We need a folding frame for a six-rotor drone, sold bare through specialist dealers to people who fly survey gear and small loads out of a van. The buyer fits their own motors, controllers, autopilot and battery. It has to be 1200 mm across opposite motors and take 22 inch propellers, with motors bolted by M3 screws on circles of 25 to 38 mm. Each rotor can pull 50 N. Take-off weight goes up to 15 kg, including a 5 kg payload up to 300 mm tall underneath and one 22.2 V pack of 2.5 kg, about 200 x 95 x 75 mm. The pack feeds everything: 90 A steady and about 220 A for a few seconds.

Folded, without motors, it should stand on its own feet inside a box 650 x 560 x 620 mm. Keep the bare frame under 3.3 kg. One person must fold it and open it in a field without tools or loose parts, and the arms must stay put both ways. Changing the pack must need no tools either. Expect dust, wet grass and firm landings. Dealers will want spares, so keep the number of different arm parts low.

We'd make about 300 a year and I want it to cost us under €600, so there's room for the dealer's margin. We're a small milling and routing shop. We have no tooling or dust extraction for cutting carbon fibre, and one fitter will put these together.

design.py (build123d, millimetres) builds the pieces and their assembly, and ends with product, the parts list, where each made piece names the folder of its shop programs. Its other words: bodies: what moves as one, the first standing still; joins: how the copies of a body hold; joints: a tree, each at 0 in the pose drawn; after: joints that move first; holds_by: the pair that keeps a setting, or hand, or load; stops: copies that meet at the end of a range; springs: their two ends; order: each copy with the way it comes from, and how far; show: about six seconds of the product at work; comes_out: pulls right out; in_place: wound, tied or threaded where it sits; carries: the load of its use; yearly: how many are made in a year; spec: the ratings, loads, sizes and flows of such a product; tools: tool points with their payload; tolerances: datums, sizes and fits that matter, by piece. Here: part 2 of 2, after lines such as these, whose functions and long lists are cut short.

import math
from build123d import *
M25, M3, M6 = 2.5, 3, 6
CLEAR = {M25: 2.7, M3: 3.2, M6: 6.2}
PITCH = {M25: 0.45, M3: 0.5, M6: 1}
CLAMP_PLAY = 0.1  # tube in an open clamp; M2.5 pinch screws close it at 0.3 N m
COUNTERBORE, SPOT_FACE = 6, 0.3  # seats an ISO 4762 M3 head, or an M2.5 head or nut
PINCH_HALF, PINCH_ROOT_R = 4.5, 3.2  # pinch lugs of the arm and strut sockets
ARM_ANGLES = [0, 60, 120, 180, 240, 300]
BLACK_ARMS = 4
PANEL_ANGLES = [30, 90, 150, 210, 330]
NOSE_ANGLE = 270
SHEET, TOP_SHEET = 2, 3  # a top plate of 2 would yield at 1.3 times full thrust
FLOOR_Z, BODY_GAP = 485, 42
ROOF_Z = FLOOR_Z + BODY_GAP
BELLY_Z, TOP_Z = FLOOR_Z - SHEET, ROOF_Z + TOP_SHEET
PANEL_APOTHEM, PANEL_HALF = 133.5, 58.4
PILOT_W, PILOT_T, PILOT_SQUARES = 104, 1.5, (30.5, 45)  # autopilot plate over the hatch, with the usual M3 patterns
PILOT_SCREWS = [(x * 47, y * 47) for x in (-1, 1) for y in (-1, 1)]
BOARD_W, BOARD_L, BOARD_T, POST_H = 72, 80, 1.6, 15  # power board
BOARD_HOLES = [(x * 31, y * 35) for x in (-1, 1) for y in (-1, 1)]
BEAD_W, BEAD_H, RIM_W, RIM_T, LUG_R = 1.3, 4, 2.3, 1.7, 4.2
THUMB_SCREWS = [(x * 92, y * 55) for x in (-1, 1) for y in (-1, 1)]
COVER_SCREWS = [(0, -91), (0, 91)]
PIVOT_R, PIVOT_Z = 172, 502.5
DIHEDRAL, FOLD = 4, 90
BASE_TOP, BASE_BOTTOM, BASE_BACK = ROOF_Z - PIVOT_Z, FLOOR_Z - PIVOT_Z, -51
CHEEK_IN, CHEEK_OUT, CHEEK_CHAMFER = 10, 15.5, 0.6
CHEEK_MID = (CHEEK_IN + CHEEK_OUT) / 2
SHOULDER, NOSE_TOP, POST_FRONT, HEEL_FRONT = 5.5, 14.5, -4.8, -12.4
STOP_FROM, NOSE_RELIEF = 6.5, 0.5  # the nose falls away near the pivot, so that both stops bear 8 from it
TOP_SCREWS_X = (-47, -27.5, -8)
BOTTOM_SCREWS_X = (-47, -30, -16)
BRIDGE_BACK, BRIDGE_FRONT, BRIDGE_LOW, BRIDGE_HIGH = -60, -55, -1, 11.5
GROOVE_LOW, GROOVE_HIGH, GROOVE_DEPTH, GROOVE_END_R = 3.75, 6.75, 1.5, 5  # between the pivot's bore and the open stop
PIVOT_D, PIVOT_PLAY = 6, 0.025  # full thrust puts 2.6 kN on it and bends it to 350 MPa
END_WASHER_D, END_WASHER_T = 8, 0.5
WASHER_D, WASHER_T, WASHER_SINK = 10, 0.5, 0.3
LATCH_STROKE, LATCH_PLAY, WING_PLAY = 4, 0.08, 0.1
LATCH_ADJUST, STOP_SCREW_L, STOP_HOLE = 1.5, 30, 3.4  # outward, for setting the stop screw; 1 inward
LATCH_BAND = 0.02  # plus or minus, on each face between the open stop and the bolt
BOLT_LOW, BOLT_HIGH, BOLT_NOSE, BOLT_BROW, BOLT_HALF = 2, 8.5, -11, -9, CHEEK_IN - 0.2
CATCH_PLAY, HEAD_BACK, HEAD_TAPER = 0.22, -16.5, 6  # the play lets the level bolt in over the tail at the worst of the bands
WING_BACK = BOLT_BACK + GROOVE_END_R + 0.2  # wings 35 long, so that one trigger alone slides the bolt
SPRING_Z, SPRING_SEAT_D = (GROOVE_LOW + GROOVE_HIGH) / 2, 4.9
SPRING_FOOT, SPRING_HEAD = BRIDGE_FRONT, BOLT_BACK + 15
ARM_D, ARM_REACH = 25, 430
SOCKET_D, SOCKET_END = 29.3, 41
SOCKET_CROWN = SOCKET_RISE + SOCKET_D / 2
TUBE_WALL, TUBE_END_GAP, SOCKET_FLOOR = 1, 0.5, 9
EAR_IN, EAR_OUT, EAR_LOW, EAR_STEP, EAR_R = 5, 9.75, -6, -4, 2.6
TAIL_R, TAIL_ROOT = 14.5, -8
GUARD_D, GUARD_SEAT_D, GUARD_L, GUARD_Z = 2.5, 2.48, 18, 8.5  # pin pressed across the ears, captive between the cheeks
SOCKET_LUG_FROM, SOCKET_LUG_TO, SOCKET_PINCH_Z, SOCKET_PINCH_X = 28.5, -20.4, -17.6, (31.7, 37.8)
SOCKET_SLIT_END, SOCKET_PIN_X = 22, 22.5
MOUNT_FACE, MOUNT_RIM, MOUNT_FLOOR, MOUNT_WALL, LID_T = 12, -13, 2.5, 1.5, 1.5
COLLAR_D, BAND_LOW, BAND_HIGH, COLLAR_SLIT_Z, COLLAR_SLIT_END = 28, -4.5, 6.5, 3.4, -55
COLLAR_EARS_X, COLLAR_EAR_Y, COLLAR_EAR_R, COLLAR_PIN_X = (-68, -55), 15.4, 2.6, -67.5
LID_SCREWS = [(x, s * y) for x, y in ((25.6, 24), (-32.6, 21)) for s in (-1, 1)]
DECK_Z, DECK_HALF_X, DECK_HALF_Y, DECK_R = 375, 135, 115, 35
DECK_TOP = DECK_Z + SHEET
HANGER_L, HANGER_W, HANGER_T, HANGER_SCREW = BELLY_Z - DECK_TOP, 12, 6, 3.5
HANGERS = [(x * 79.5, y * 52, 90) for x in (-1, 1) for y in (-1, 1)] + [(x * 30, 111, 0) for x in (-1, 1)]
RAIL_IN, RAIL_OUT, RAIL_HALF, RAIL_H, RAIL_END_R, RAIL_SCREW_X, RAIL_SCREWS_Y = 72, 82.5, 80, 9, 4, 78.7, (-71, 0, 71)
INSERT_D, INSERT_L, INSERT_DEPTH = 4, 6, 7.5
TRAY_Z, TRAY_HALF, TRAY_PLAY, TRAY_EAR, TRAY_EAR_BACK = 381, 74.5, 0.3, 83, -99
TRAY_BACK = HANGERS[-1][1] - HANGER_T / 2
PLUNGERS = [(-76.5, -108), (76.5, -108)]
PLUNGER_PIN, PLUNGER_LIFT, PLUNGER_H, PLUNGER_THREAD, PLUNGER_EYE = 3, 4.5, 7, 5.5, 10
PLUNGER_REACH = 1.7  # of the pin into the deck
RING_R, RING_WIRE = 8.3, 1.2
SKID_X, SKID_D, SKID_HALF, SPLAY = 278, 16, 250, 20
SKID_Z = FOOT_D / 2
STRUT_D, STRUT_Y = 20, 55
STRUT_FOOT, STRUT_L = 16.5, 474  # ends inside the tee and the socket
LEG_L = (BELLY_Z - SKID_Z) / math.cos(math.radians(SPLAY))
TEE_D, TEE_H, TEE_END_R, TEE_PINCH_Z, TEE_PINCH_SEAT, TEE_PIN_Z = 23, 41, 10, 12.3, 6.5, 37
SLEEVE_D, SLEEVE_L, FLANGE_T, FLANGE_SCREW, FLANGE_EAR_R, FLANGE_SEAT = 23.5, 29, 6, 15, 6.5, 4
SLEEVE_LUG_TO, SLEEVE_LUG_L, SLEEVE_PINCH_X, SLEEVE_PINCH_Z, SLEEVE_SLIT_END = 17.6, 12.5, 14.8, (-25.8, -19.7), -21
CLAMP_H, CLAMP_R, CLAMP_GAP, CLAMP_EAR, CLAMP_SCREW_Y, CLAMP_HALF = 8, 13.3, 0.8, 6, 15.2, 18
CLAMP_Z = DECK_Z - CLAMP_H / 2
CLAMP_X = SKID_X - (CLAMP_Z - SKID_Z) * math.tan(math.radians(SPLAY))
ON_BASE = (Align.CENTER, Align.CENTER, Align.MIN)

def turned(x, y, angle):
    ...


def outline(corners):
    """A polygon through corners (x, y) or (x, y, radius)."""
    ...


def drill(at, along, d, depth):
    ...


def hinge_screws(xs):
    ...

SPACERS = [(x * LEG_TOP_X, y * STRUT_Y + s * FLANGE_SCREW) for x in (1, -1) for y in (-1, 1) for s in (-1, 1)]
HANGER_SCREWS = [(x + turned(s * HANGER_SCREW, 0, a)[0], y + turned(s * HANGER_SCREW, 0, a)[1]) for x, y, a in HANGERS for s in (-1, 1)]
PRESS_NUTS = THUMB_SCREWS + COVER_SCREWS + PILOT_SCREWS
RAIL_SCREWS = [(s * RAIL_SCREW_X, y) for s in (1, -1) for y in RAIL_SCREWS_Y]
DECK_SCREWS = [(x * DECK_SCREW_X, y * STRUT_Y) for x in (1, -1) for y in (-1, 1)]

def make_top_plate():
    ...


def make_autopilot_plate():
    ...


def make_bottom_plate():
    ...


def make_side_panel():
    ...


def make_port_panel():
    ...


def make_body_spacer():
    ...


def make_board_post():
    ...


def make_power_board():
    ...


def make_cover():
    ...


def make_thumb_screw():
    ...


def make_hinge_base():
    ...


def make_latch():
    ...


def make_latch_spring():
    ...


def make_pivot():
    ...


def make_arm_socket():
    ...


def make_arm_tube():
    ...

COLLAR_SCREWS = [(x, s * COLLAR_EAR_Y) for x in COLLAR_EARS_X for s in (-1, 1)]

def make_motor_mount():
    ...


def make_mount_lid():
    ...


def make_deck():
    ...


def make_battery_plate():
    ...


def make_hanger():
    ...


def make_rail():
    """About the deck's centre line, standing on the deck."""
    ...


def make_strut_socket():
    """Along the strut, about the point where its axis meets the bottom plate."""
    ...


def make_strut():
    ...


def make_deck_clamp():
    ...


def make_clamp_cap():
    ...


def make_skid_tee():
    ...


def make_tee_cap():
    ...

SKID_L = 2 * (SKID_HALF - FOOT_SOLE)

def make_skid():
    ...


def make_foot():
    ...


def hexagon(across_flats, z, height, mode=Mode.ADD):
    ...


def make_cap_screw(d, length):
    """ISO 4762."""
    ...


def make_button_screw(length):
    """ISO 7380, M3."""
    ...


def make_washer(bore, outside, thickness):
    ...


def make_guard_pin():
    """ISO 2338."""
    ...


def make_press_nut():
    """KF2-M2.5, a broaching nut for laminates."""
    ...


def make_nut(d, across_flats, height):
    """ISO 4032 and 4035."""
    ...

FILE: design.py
def make_lock_nut():
    """ISO 10511, M2.5."""
    with BuildPart() as p:
        hexagon(5, 0, 2)
        with Locations((0, 0, 2)):
            Cone(2.35, 2, 0.75, align=ON_BASE)
        drill((0, 0, 0), (0, 0, 1), M25, 3)
    return p.part


def make_insert():
    """Heat-set, M3."""
    with BuildPart() as p:
        Cylinder(INSERT_D / 2, INSERT_L, align=(Align.CENTER, Align.CENTER, Align.MAX))
        drill((0, 0, 0), (0, 0, -1), M3, INSERT_L)
    return p.part


def make_plunger_body():
    with BuildPart() as p:
        with Locations((0, 0, -PLUNGER_THREAD)):
            Cylinder(M6 / 2, PLUNGER_THREAD + PLUNGER_H, align=ON_BASE)
        hexagon(10, 0, PLUNGER_H / 2)
        drill((0, 0, -PLUNGER_THREAD), (0, 0, 1), PLUNGER_PIN + 0.06, PLUNGER_THREAD + PLUNGER_H)
        drill((0, 0, -1), (0, 0, 1), 4.3, PLUNGER_LIFT + 1.5)
    return p.part


def make_plunger_pin():
    tip = DECK_TOP - PLUNGER_REACH - TRAY_Z - SHEET
    r = PLUNGER_PIN / 2
    section = outline([(0, tip), (r - 0.3, tip), (r, tip + 0.3), (r, -0.9), (2.1, -0.9), (2.1, 0.5), (r, 0.5), (r, PLUNGER_H), (2.3, PLUNGER_H), (2.3, PLUNGER_EYE + 2, 0.8), (0, PLUNGER_EYE + 2)])
    with BuildPart() as p:
        revolve(Plane.XZ * section, Axis.Z)
        drill((-M3, 0, PLUNGER_EYE), (1, 0, 0), 2, 2 * M3)
    return p.part


def make_pull_ring():
    with BuildPart() as p:
        Torus(RING_R, RING_WIRE / 2)
    return p.part


# ---------------------------------------------------------------- places
UP, DOWN = Location(), Rot(180, 0, 0)
TO_X, FROM_X, TO_Y, FROM_Y = Rot(0, 90, 0), Rot(0, -90, 0), Rot(-90, 0, 0), Rot(90, 0, 0)
HINGES = [Rot(0, 0, a) * Pos(PIVOT_R, 0, PIVOT_Z) for a in ARM_ANGLES]
ARMS = [h * Rot(0, FOLD - DIHEDRAL, 0) for h in HINGES]
MOUNTS = [a * Pos(ARM_REACH, 0, 0) for a in ARMS]
SIDES = [Rot(0, 0, 0), Rot(0, 0, 180)]
LEGS = [side * Pos(SKID_X, s * STRUT_Y, SKID_Z) * Rot(0, -SPLAY, 0) for side in SIDES for s in (-1, 1)]
SLEEVES = [leg * Pos(0, 0, LEG_L) for leg in LEGS]
CLAMPS = [side * Pos(CLAMP_X, s * STRUT_Y, CLAMP_Z) for side in SIDES for s in (-1, 1)]
PLUNGER_PLACES = [Pos(x, y, TRAY_Z + SHEET) * Rot(0, 0, 20) for x, y in PLUNGERS]
RING_TILTS = (90, 10)


def at(points, z, way=UP):
    return [Pos(x, y, z) * way for x, y in points]


def panel_place(angle):
    return Rot(0, 0, angle + 90) * Pos(0, -PANEL_APOTHEM, FLOOR_Z + BODY_GAP / 2) * FROM_Y


if __name__ == "__main__":
    side_panel, spacer, post, thumb_screw = make_side_panel(), make_body_spacer(), make_board_post(), make_thumb_screw()
    base, latch, spring, pivot = make_hinge_base(), make_latch(), make_latch_spring(), make_pivot()
    socket, arm_tube, mount, lid = make_arm_socket(), make_arm_tube(), make_motor_mount(), make_mount_lid()
    hanger, rail, sleeve, strut = make_hanger(), make_rail(), make_strut_socket(), make_strut()
    clamp, cap, tee, tee_cap, skid, foot = make_deck_clamp(), make_clamp_cap(), make_skid_tee(), make_tee_cap(), make_skid(), make_foot()
    m3 = {n: make_cap_screw(M3, n) for n in (8, 12, 16, STOP_SCREW_L)}
    m25 = {n: make_cap_screw(M25, n) for n in (6, 8, 10, 12, 30, 35)}
    button, washer, thrust = make_button_screw(4), make_washer(CLEAR[M3], END_WASHER_D, END_WASHER_T), make_washer(CLEAR[M6], WASHER_D, WASHER_T)
    nut, thin_nut, lock_nut, insert = make_nut(M25, 5, 2), make_nut(M6, 10, 3), make_lock_nut(), make_insert()
    guard, press_nut, plunger, pin, ring = make_guard_pin(), make_press_nut(), make_plunger_body(), make_plunger_pin(), make_pull_ring()
    assembly = Compound(children=[
        Pos(0, 0, BELLY_Z) * make_bottom_plate(),  # Bottom plate-1
        Pos(0, 0, ROOF_Z) * make_top_plate(),  # Top plate-1
        *[panel_place(a) * side_panel for a in PANEL_ANGLES],  # Side panel
        panel_place(NOSE_ANGLE) * make_port_panel(),  # Port panel-1
        *[p * spacer for p in at(SPACERS, FLOOR_Z)],  # Body spacer
        *[p * m3[8] for p in at(SPACERS, TOP_Z)],  # Spacer screw
        *[p * post for p in at(BOARD_HOLES, FLOOR_Z)],  # Board post
        Pos(0, 0, FLOOR_Z + POST_H) * make_power_board(),  # Power board-1
        *[p * m3[8] for p in at(BOARD_HOLES, BELLY_Z, DOWN) + at(BOARD_HOLES, FLOOR_Z + POST_H + BOARD_T)],  # Board screw
        Pos(0, 0, TOP_Z) * make_autopilot_plate(),  # Autopilot plate-1
        *[p * m25[6] for p in at(PILOT_SCREWS, TOP_Z + PILOT_T)],  # Autopilot plate screw
        Pos(0, 0, TOP_Z) * make_cover(),  # Cover-1
        *[p * press_nut for p in at(PRESS_NUTS, ROOF_Z, DOWN)],  # Press nut
        *[p * thumb_screw for p in at(THUMB_SCREWS, TOP_Z + RIM_T)],  # Thumb screw
        *[p * m25[6] for p in at(COVER_SCREWS, TOP_Z + RIM_T)],  # Cover screw
        *[h * base for h in HINGES],  # Hinge base
        *[p * m3[8] for p in at(hinge_screws(BOTTOM_SCREWS_X), BELLY_Z, DOWN) + at(hinge_screws(TOP_SCREWS_X), TOP_Z)],  # Hinge screw
        *[h * latch for h in HINGES],  # Latch
        *[h * Pos(SPRING_FOOT, 0, SPRING_Z) * TO_X * spring for h in HINGES],  # Latch spring
        *[h * Pos(BRIDGE_BACK, 0, SPRING_Z) * FROM_X * m3[STOP_SCREW_L] for h in HINGES],  # Latch stop screw
        *[h * Pos(0, CHEEK_OUT, 0) * FROM_Y * pivot for h in HINGES],  # Pivot
        *[h * Pos(0, -CHEEK_OUT, 0) * FROM_Y * washer for h in HINGES],  # Pivot washer
        *[h * Pos(0, -CHEEK_OUT - END_WASHER_T, 0) * FROM_Y * button for h in HINGES],  # Pivot screw
        *[a * socket for a in ARMS],  # Arm socket
        *[a * way * Pos(0, 0, EAR_OUT - WASHER_SINK) * thrust for a in ARMS for way in (FROM_Y, TO_Y)],  # Thrust washer
        *[a * Pos(0, -GUARD_L / 2, GUARD_Z) * TO_Y * guard for a in ARMS],  # Wire guard pin
        *[a * Pos(x, PINCH_HALF, SOCKET_PINCH_Z) * TO_Y * m25[8] for a in ARMS for x in SOCKET_PINCH_X],  # Socket pinch screw
        *[a * Pos(SOCKET_PIN_X, 0, SOCKET_CROWN - SPOT_FACE) * m25[35] for a in ARMS],  # Socket lock screw
        *[a * Pos(SOCKET_PIN_X, 0, SOCKET_CROWN - SOCKET_D + SPOT_FACE) * DOWN * lock_nut for a in ARMS],  # Socket nut
        *[a * Pos(SOCKET_FLOOR, 0, 0) * TO_X * arm_tube for a in ARMS],  # Arm tube
        *[m * mount for m in MOUNTS[:BLACK_ARMS]],  # Black motor mount
        *[m * mount for m in MOUNTS[BLACK_ARMS:]],  # Red motor mount
        *[m * p * m25[10] for m in MOUNTS for p in at(COLLAR_SCREWS, BAND_HIGH)],  # Collar pinch screw
        *[m * Pos(COLLAR_PIN_X, 0, COLLAR_D / 2 - SPOT_FACE) * m25[30] for m in MOUNTS],  # Collar lock screw
        *[m * DOWN * Pos(COLLAR_PIN_X, 0, COLLAR_D / 2 - SPOT_FACE) * nut for m in MOUNTS],  # Collar nut
        *[m * Pos(0, 0, MOUNT_RIM - LID_T) * lid for m in MOUNTS],  # Mount lid
        *[m * p * m25[8] for m in MOUNTS for p in at(LID_SCREWS, MOUNT_RIM - LID_T, DOWN)],  # Lid screw
        *[Pos(x, y, DECK_TOP + HANGER_L / 2) * Rot(0, 0, a) * hanger for x, y, a in HANGERS],  # Hanger
        *[p * m25[8] for p in at(HANGER_SCREWS, FLOOR_Z) + at(HANGER_SCREWS, DECK_Z, DOWN)],  # Hanger screw
        Pos(0, 0, DECK_Z) * make_deck(),  # Deck-1
        *[side * Pos(0, 0, DECK_TOP) * rail for side in SIDES],  # Rail
        *[p * insert for p in at(RAIL_SCREWS, DECK_TOP, DOWN)],  # Rail insert
        *[p * m3[8] for p in at(RAIL_SCREWS, DECK_Z, DOWN)],  # Rail screw
        Pos(0, 0, TRAY_Z) * make_battery_plate(),  # Battery plate-1
        *[p * plunger for p in PLUNGER_PLACES],  # Plunger body
        *[p * pin for p in PLUNGER_PLACES],  # Plunger pin
        *[p * Pos(0, 0, PLUNGER_EYE) * Rot(tilt, 0, 0) * Pos(0, RING_R - 0.15, 0) * ring for p, tilt in zip(PLUNGER_PLACES, RING_TILTS)],  # Pull ring
        *[p * thin_nut for p in at(PLUNGERS, TRAY_Z, DOWN)],  # Plunger nut
        *[s * sleeve for s in SLEEVES],  # Strut socket
        *[p * m3[12] for p in at(SPACERS, BELLY_Z - FLANGE_SEAT, DOWN)],  # Flange screw
        *[s * Pos(SLEEVE_PINCH_X, PINCH_HALF, z) * TO_Y * m25[8] for s in SLEEVES for z in SLEEVE_PINCH_Z],  # Strut pinch screw
        *[leg * Pos(0, 0, STRUT_FOOT) * strut for leg in LEGS],  # Strut
        *[c * clamp for c in CLAMPS],  # Deck clamp
        *[c * cap for c in CLAMPS],  # Clamp cap
        *[c * Pos(CLAMP_EAR, s * CLAMP_SCREW_Y, 0) * TO_X * m25[12] for c in CLAMPS for s in (-1, 1)],  # Cap screw
        *[p * m3[8] for p in at(DECK_SCREWS, DECK_TOP)],  # Deck screw
        *[leg * tee for leg in LEGS],  # Skid tee
        *[leg * tee_cap for leg in LEGS],  # Tee cap
        *[leg * Pos(TEE_PINCH_SEAT, 0, TEE_PINCH_Z) * TO_X * m3[16] for leg in LEGS],  # Tee pinch screw
        *[leg * Pos(TEE_D / 2 - SPOT_FACE, 0, TEE_PIN_Z) * TO_X * m25[30] for leg in LEGS],  # Tee lock screw
        *[leg * Pos(SPOT_FACE - TEE_D / 2, 0, TEE_PIN_Z) * FROM_X * lock_nut for leg in LEGS],  # Tee nut
        *[side * Pos(SKID_X, -SKID_L / 2, SKID_Z) * TO_Y * skid for side in SIDES],  # Skid
        *[side * Pos(SKID_X, 0, SKID_Z) * way * Pos(0, 0, -SKID_HALF) * foot for side in SIDES for way in (TO_Y, FROM_Y)],  # Foot
    ])


# ---------------------------------------------------------------- product
def made(folder, material, finish):
    return {"folder": folder, "material": material, "finish": finish}


def copies(name, count, group=0):
    """The names of count copies: the first count of them, or a later group of as many."""
    return [f"{name}-{group * count + n + 1}" for n in range(count)]


def way(place, *direction):
    return [round(v, 6) for v in (place * Pos(*direction)).position - place.position]


def point(place, *xyz):
    return [round(v, 4) for v in (place * Pos(*xyz)).position]


def put(names, direction, travel):
    return {"put": [names] if isinstance(names, str) else names, "from": list(direction), "travel": travel}


CARBON = "phenolic laminate"
AL6061, AL7075, STAINLESS, PIVOT_STEEL = "aluminium 6061-T6", "aluminium 7075-T6", "stainless steel 303", "alloy steel 42CrMo4"
TWILL, BLACK, RED = "#2c2e31 plastic", "#1c1d20 anodised", "#c01f28 anodised"
# Every screw ends in metal, and takes medium threadlocker unless it has a lock nut or holds the cover; it is not drawn
SCREWS = {
    "M3x8": ["Board screw", "Hinge screw", "Spacer screw", "Rail screw", "Deck screw"], "M3x12": ["Flange screw"], "M3x16": ["Tee pinch screw"],
    f"M3x{STOP_SCREW_L}": ["Latch stop screw"], "M2.5x35": ["Socket lock screw"], "M2.5x30": ["Collar lock screw", "Tee lock screw"], "M2.5x6": ["Cover screw", "Autopilot plate screw"],
    "M2.5x8": ["Socket pinch screw", "Strut pinch screw", "Lid screw", "Hanger screw"], "M2.5x10": ["Collar pinch screw"], "M2.5x12": ["Cap screw"],
}
PLUNGER = "spring index plunger M6, 3 mm pin"
ABOVE, BELOW, AHEAD = (0, 0, 1), (0, 0, -1), (0, -1, 0)
SIX = range(1, 7)
MOUNT_NAMES = copies("Black motor mount", BLACK_ARMS) + copies("Red motor mount", 6 - BLACK_ARMS)
THRUST = 50  # N a rotor
TRAY_PULL = TRAY_BACK + RAIL_HALF + 5
EAR_MID, WING_Y, WING_X = (EAR_IN + EAR_OUT) / 2, CHEEK_IN + GROOVE_DEPTH / 2, (WING_BACK + HEAD_BACK) / 2
CATCH_X = (BOLT_NOSE - TAIL_R) / 2
STOP_MID = (SHOULDER, STOP_FROM + 1.5)


def arm_copies(k):
    counts = {"Arm socket": 1, "Thrust washer": 2, "Wire guard pin": 1, "Socket pinch screw": 2, "Socket lock screw": 1, "Socket nut": 1, "Arm tube": 1,
              "Collar pinch screw": 4, "Collar lock screw": 1, "Collar nut": 1, "Mount lid": 1, "Lid screw": 4}
    return [MOUNT_NAMES[k], *[c for name, n in counts.items() for c in copies(name, n, k)]]


def hinge_steps(k):
    out, inward, n = way(HINGES[k], 1, 0, 0), way(HINGES[k], -1, 0, 0), k + 1
    bolt = {"group": f"bolt {n}", "steps": [{"put": [f"Latch-{n}"]}, put(f"Latch spring-{n}", inward, 25)]}
    steps = [{"put": [f"Hinge base-{n}"]}, bolt, put(f"@bolt {n}", out, 65), put(f"Latch stop screw-{n}", inward, 35)]
    return [{"group": f"hinge {n}", "steps": steps}, put(f"@hinge {n}", ABOVE, 30), put(copies("Hinge screw", 6, k), BELOW, 12)]


def arm_steps(k):
    n, (along, left, right, top, under) = k + 1, [way(ARMS[k], *d) for d in ((1, 0, 0), (0, 1, 0), (0, -1, 0), (0, 0, 1), (0, 0, -1))]
    washers = copies("Thrust washer", 2, k)
    steps = [{"put": [f"Arm socket-{n}"]}, put(f"Wire guard pin-{n}", left, 25), put(washers[0], right, 8), put(washers[1], left, 8),
             put(f"Arm tube-{n}", along, 40), put(f"Socket lock screw-{n}", top, 40), put(f"Socket nut-{n}", under, 10), put(copies("Socket pinch screw", 2, k), left, 12),
             put(MOUNT_NAMES[k], along, 40), put(f"Collar lock screw-{n}", top, 35), put(f"Collar nut-{n}", under, 8), put(copies("Collar pinch screw", 4, k), top, 20),
             put(f"Mount lid-{n}", under, 10), put(copies("Lid screw", 4, k), under, 12)]
    return [{"group": f"arm {n}", "steps": steps}, put(f"@arm {n}", top, 35), put(f"Pivot-{n}", left, 36), put(f"Pivot washer-{n}", right, 8), put(f"Pivot screw-{n}", right, 10)]


def leg_steps(k):
    n, down, out = k + 1, way(LEGS[k], 0, 0, -1), way(CLAMPS[k], 1, 0, 0)
    cap_side, tee_side = way(LEGS[k], 1, 0, 0), way(LEGS[k], -1, 0, 0)
    return [put(f"Strut-{n}", down, 140), put(copies("Strut pinch screw", 2, k), way(LEGS[k], 0, 1, 0), 12),
            put(f"Clamp cap-{n}", out, 20), put(copies("Cap screw", 2, k), out, 16),
            put(f"Skid tee-{n}", tee_side, 15), put(f"Tee cap-{n}", cap_side, 15), put(f"Tee lock screw-{n}", cap_side, 35), put(f"Tee nut-{n}", tee_side, 12)]


def skid_steps(k):
    front, back = way(SIDES[k], 0, -1, 0), way(SIDES[k], 0, 1, 0)
    feet = copies("Foot", 2, k)
    return [put(f"Skid-{k + 1}", front, 330), put(copies("Tee pinch screw", 2, k), way(LEGS[2 * k], 1, 0, 0), 25), put(feet[0], front, 35), put(feet[1], back, 35)]


def rail_steps(k):
    steps = [{"put": [f"Rail-{k + 1}"]}, put(copies("Rail insert", 3, k), BELOW, 10)]
    return [{"group": f"rail {k + 1}", "steps": steps}, put(f"@rail {k + 1}", ABOVE, 12)]


def all_six(joint, value):
    return {f"{joint} {n}": value for n in SIX}


def both_pins(value):
    return {f"ring pin {n}": value for n in (1, 2)}


def close_faces(xz, *ys):
    """Faces of the hinge that are held to the latch's band, one at each y."""
    return [{"at": [round(xz[0], 3), y, round(xz[1], 3)], "place": LATCH_BAND} for y in ys]


product = {
    "name": "Folding carbon hexacopter frame, 1200 mm",
    "yearly": 300,
    "pieces": {
        "Bottom plate": made("bottom_plate", CARBON, TWILL),
        "Top plate": made("top_plate", CARBON, TWILL),
        "Side panel": made("side_panel", CARBON, TWILL),
        "Port panel": made("port_panel", CARBON, TWILL),
        "Body spacer": made("body_spacer", AL6061, BLACK),
        "Board post": made("board_post", AL6061, BLACK),
        "Power board": made("power_board", "FR4", "black plastic"),
        "Autopilot plate": made("autopilot_plate", CARBON, TWILL),
        "Cover": made("cover", "ABS", "#26282b plastic"),
        "Thumb screw": made("thumb_screw", STAINLESS, "blackened steel"),
        "Hinge base": made("hinge_base", AL7075, BLACK),
        "Latch": made("latch", AL7075, RED),
        "Latch spring": made("latch_spring", "stainless spring steel 301", "stainless steel"),
        "Pivot": made("pivot", PIVOT_STEEL, "nickel"),  # from bar that is sold quenched and tempered, 900 MPa yield
        "Arm socket": made("arm_socket", AL7075, BLACK),
        "Arm tube": made("arm_tube", CARBON, TWILL),
        "Black motor mount": made("motor_mount", AL6061, BLACK),
        "Red motor mount": made("motor_mount", AL6061, RED),
        "Mount lid": made("mount_lid", CARBON, TWILL),
        "Hanger": made("hanger", AL6061, BLACK),
        "Deck": made("deck", CARBON, TWILL),
        "Rail": made("rail", "acetal (POM)", "black plastic"),
        "Battery plate": made("battery_plate", CARBON, TWILL),
        "Strut socket": made("strut_socket", AL6061, BLACK),
        "Strut": made("strut", CARBON, TWILL),
        "Deck clamp": made("deck_clamp", AL6061, BLACK),
        "Clamp cap": made("clamp_cap", AL6061, BLACK),
        "Skid tee": made("skid_tee", AL6061, BLACK),
        "Tee cap": made("tee_cap", AL6061, BLACK),
        "Skid": made("skid", AL6061, BLACK),
        "Foot": made("foot", "rubber EPDM", "black rubber"),
        **{name: {"bought": f"ISO4762 {size}", "finish": "blackened steel"} for size, names in SCREWS.items() for name in names},
        "Collar nut": {"bought": "ISO4032 M2.5", "finish": "blackened steel"},
        **{name: {"bought": "ISO10511 M2.5", "finish": "blackened steel"} for name in ("Socket nut", "Tee nut")},
        "Pivot screw": {"bought": "ISO7380 M3x4", "finish": "blackened steel"},
        "Pivot washer": {"bought": f"plain washer JIS B 1256, {CLEAR[M3]} x {END_WASHER_D} x {END_WASHER_T}", "material": "stainless steel 304", "finish": "blackened steel", "grams": 0.17},
        "Thrust washer": {"bought": f"nylon shim washer {CLEAR[M6]} x {WASHER_D} x {WASHER_T}", "material": "PA6", "finish": "black plastic", "grams": 0.03},
        "Rail insert": {"bought": f"INSERT M3x{INSERT_L}"},
        "Wire guard pin": {"bought": f"ISO2338 {GUARD_D}x{GUARD_L}", "finish": "stainless steel"},
        "Press nut": {"bought": "knurled broaching nut KF2-M2.5", "material": "free-cutting steel 11SMnPb30", "finish": "zinc steel", "grams": 0.3,
                      "threads": [{"male": False, "d": M25, "pitch": PITCH[M25], "from": [0, 0, 1.5], "to": [0, 0, -1.5]}]},
        "Plunger nut": {"bought": "ISO4035 M6", "finish": "stainless steel"},
        "Plunger body": {"bought": PLUNGER, "material": STAINLESS, "finish": "stainless steel", "grams": 4,
                         "threads": [{"male": True, "d": M6, "pitch": PITCH[M6], "from": [0, 0, 0], "to": [0, 0, -PLUNGER_THREAD]}]},
        "Plunger pin": {"bought": PLUNGER, "material": STAINLESS, "finish": "stainless steel", "grams": 1.5},
        "Pull ring": {"bought": "split ring 18 x 1.2", "material": "stainless steel 304", "finish": "stainless steel", "grams": 0.5},
    },
    "bodies": {
        "frame": [],
        **{f"arm {n}": arm_copies(n - 1) for n in SIX},
        **{f"latch {n}": [f"Latch-{n}", f"Latch stop screw-{n}"] for n in SIX},
        "battery plate": ["Battery plate-1", *copies("Plunger body", 2), *copies("Plunger nut", 2)],
        **{f"ring pin {n}": [f"Plunger pin-{n}", f"Pull ring-{n}"] for n in (1, 2)},
    },
    "joins": [
        *[[c, "Top plate-1", "press"] for c in copies("Press nut", len(PRESS_NUTS))],
        *[[c, f"Rail-{k + 1}", "press"] for k in range(2) for c in copies("Rail insert", 3, k)],
        *[[f"Wire guard pin-{n}", f"Arm socket-{n}", "press"] for n in SIX],
        *[[end, f"Arm tube-{n}", "clamp"] for n in SIX for end in (f"Arm socket-{n}", MOUNT_NAMES[n - 1])],
        *[[f"{name}-{n}", f"Strut-{n}", "clamp"] for n in range(1, 5) for name in ("Strut socket", "Deck clamp", "Clamp cap", "Skid tee", "Tee cap")],
        *[[f"{name}-{n + 1}", f"Skid-{n // 2 + 1}", "clamp"] for n in range(4) for name in ("Skid tee", "Tee cap")],
        # The rubber feet are stretched over the skids' ends
        *[[f"Foot-{n + 1}", f"Skid-{n // 2 + 1}", "press"] for n in range(4)],
        *[[f"Pull ring-{n}", f"Plunger pin-{n}", "linked"] for n in (1, 2)],
    ],
    "joints": [
        *[{"name": f"latch {n}", "type": "slide", "on": "frame", "moves": f"latch {n}", "at": point(h, BOLT_NOSE, 0, SPRING_Z), "axis": way(h, -1, 0, 0),
           "range": [0, LATCH_STROKE]} for n, h in zip(SIX, HINGES)],
        # One hand presses a trigger while the other starts the arm and carries it round; at either end the latch drops in by itself and holds it
        *[{"name": f"fold {n}", "type": "hinge", "on": "frame", "moves": f"arm {n}", "at": point(h, 0, 0, 0), "axis": way(h, 0, -1, 0),
           "range": [0, FOLD], "after": {f"latch {n}": LATCH_STROKE}, "holds_by": [f"Latch-{n}", f"Arm socket-{n}"]} for n, h in zip(SIX, HINGES)],
        {"name": "battery slide", "type": "slide", "on": "frame", "moves": "battery plate", "at": [0, 0, TRAY_Z], "axis": list(AHEAD), "range": [0, TRAY_PULL], "comes_out": True,
         "after": {"latch 5": LATCH_STROKE, "latch 6": LATCH_STROKE, "fold 5": FOLD, "fold 6": FOLD, **both_pins(PLUNGER_LIFT)}, "holds_by": ["Plunger pin-1", "Deck-1"]},
        # Each plunger's own spring drops its pin into the deck
        *[{"name": f"ring pin {n}", "type": "slide", "on": "battery plate", "moves": f"ring pin {n}", "at": point(p, 0, 0, 0), "axis": list(ABOVE),
           "range": [0, PLUNGER_LIFT]} for n, p in zip((1, 2), PLUNGER_PLACES)],
    ],
    "stops": [
        *[{"joint": f"fold {n}", "at": end, "between": [f"Arm socket-{n}", f"Hinge base-{n}"]} for n in SIX for end in (0, FOLD)],
        *[{"joint": f"latch {n}", "at": end, "between": [f"{name}-{n}", f"Hinge base-{n}"]} for n in SIX for end, name in ((0, "Latch stop screw"), (LATCH_STROKE, "Latch"))],
        {"joint": "battery slide", "at": 0, "between": ["Battery plate-1", "Hanger-5"]},
        *[{"joint": f"ring pin {n}", "at": end, "between": [f"Plunger pin-{n}", f"Plunger body-{n}"]} for n in (1, 2) for end in (0, PLUNGER_LIFT)],
    ],
    # Open stop, guide grooves and catch faces are placed from the pivot's bore, and the bolt's underside from the wings' tops
    "tolerances": {
        "Hinge base": {"general": "ISO 2768-mK", "datums": [[WING_X, CHEEK_OUT, SPRING_Z], [0, CHEEK_MID, PIVOT_D / 2], [WING_X, CHEEK_MID, BASE_TOP]],
                       "features": close_faces(turned(*STOP_MID, DIHEDRAL), -WING_Y, WING_Y) + close_faces((WING_X, GROOVE_HIGH), -WING_Y, WING_Y)},
        "Arm socket": {"general": "ISO 2768-mK", "datums": [[SHOULDER / 2, EAR_OUT, GUARD_Z + 1], [0, EAR_MID, PIVOT_D / 2], [SOCKET_LUG_FROM, 0, (ARM_D + CLAMP_PLAY) / 2]],
                       "features": close_faces(STOP_MID, WING_Y) + close_faces(turned(CATCH_X, BOLT_LOW - CATCH_PLAY, -DIHEDRAL), -EAR_MID, EAR_MID)},
        "Latch": {"general": "ISO 2768-mK", "datums": [[WING_X, WING_Y, GROOVE_HIGH], [WING_BACK, WING_Y, SPRING_Z]],
                  "features": close_faces((CATCH_X, BOLT_LOW), EAR_MID)},
    },
    "springs": [{"copy": f"Latch spring-{n}", "from": ["frame", point(h, SPRING_FOOT, 0, SPRING_Z)], "to": [f"latch {n}", point(h, SPRING_HEAD, 0, SPRING_Z)]} for n, h in zip(SIX, HINGES)],
    "order": [
        {"put": ["Bottom plate-1"]},
        put(copies("Board post", 4), ABOVE, 15), put(copies("Board screw", 4), BELOW, 12),
        *[step for k in range(6) for step in hinge_steps(k)],
        put(copies("Body spacer", 8), ABOVE, 50), put(copies("Strut socket", 4), BELOW, 20), put(copies("Flange screw", 8), BELOW, 18),
        put(copies("Hanger", 6), BELOW, 20), put(copies("Hanger screw", 12), ABOVE, 12),
        {"group": "deck", "steps": [{"put": ["Deck-1"]}, *rail_steps(0), *rail_steps(1), put(copies("Rail screw", 6), BELOW, 12),
                                    put(copies("Deck clamp", 4), BELOW, 12), put(copies("Deck screw", 4), ABOVE, 12)]},
        put("@deck", BELOW, 20), put(copies("Hanger screw", 12, 1), BELOW, 12),
        *[step for k in range(4) for step in leg_steps(k)],
        *[step for k in range(2) for step in skid_steps(k)],
        put("Battery plate-1", AHEAD, 230), put(copies("Plunger nut", 2), AHEAD, 20),
        *[step for n in (1, 2) for step in (put([f"Plunger body-{n}", f"Plunger pin-{n}"], ABOVE, 15), {"put": [f"Pull ring-{n}"], "in_place": "opened"})],
        # Each latch is seen to drop in over its tail as its arm goes on, while the body is still open
        *[step for k in range(6) for step in arm_steps(k)],
        put([*copies("Side panel", 5), "Port panel-1"], ABOVE, 50),
        {"group": "top", "steps": [{"put": ["Top plate-1"]}, put(copies("Press nut", len(PRESS_NUTS)), BELOW, 6)]}, put("@top", ABOVE, 25),
        put(copies("Hinge screw", 36, 1) + copies("Spacer screw", 8), ABOVE, 12),
        put("Power board-1", ABOVE, 60), put(copies("Board screw", 4, 1), ABOVE, 40), put("Autopilot plate-1", ABOVE, 15), put(copies("Autopilot plate screw", 4), ABOVE, 12),
        put("Cover-1", ABOVE, 20), put(copies("Thumb screw", 4) + copies("Cover screw", 2), ABOVE, 12),
    ],
    "show": [
        {"move": all_six("latch", LATCH_STROKE), "seconds": 0.3},
        {"move": all_six("fold", FOLD), "seconds": 1.8},
        {"move": {**all_six("latch", 0), **both_pins(PLUNGER_LIFT)}, "seconds": 0.4},
        {"move": {"battery slide": 120}, "seconds": 0.9},
        {"move": {"battery slide": 0}, "seconds": 0.9},
        {"move": {**all_six("latch", LATCH_STROKE), **both_pins(0)}, "seconds": 0.4},
        {"move": all_six("fold", 0), "seconds": 1.5},
        {"move": all_six("latch", 0), "seconds": 0.3},
    ],
    # The frame is sold without drives, leads or battery plug. Supply: one 22.2 V pack; 78 A in a 15 kg hover, 90 A rated, 222 A for seconds at
    # full thrust. The user bolts one pair of 16 mm2 leads to the board's terminals, with the autopilot's current sensor in line. They leave through
    # grommets in the nose ports and end in a QS8 anti-spark plug (110 A, 300 A peak), in the open ahead of the pack: pulling it cuts everything.
    # Each speed controller plugs into an XT60 socket (30 A, 60 A peak) and draws 15 A, 37 A at full thrust; as on any multirotor, without a fuse.
    "carries": [{"on": ["Battery plate-1"], "newtons": 25}, {"on": ["Deck-1"], "newtons": 50}],
    "tools": [{"on": "Deck-1", "at": [0, 0, DECK_Z], "payload_kg": 5}],
    "spec": {"grams": 3000, "size": [587, 500, 563], "loads": [{"joint": "fold 1", "newtons": THRUST}]},
}
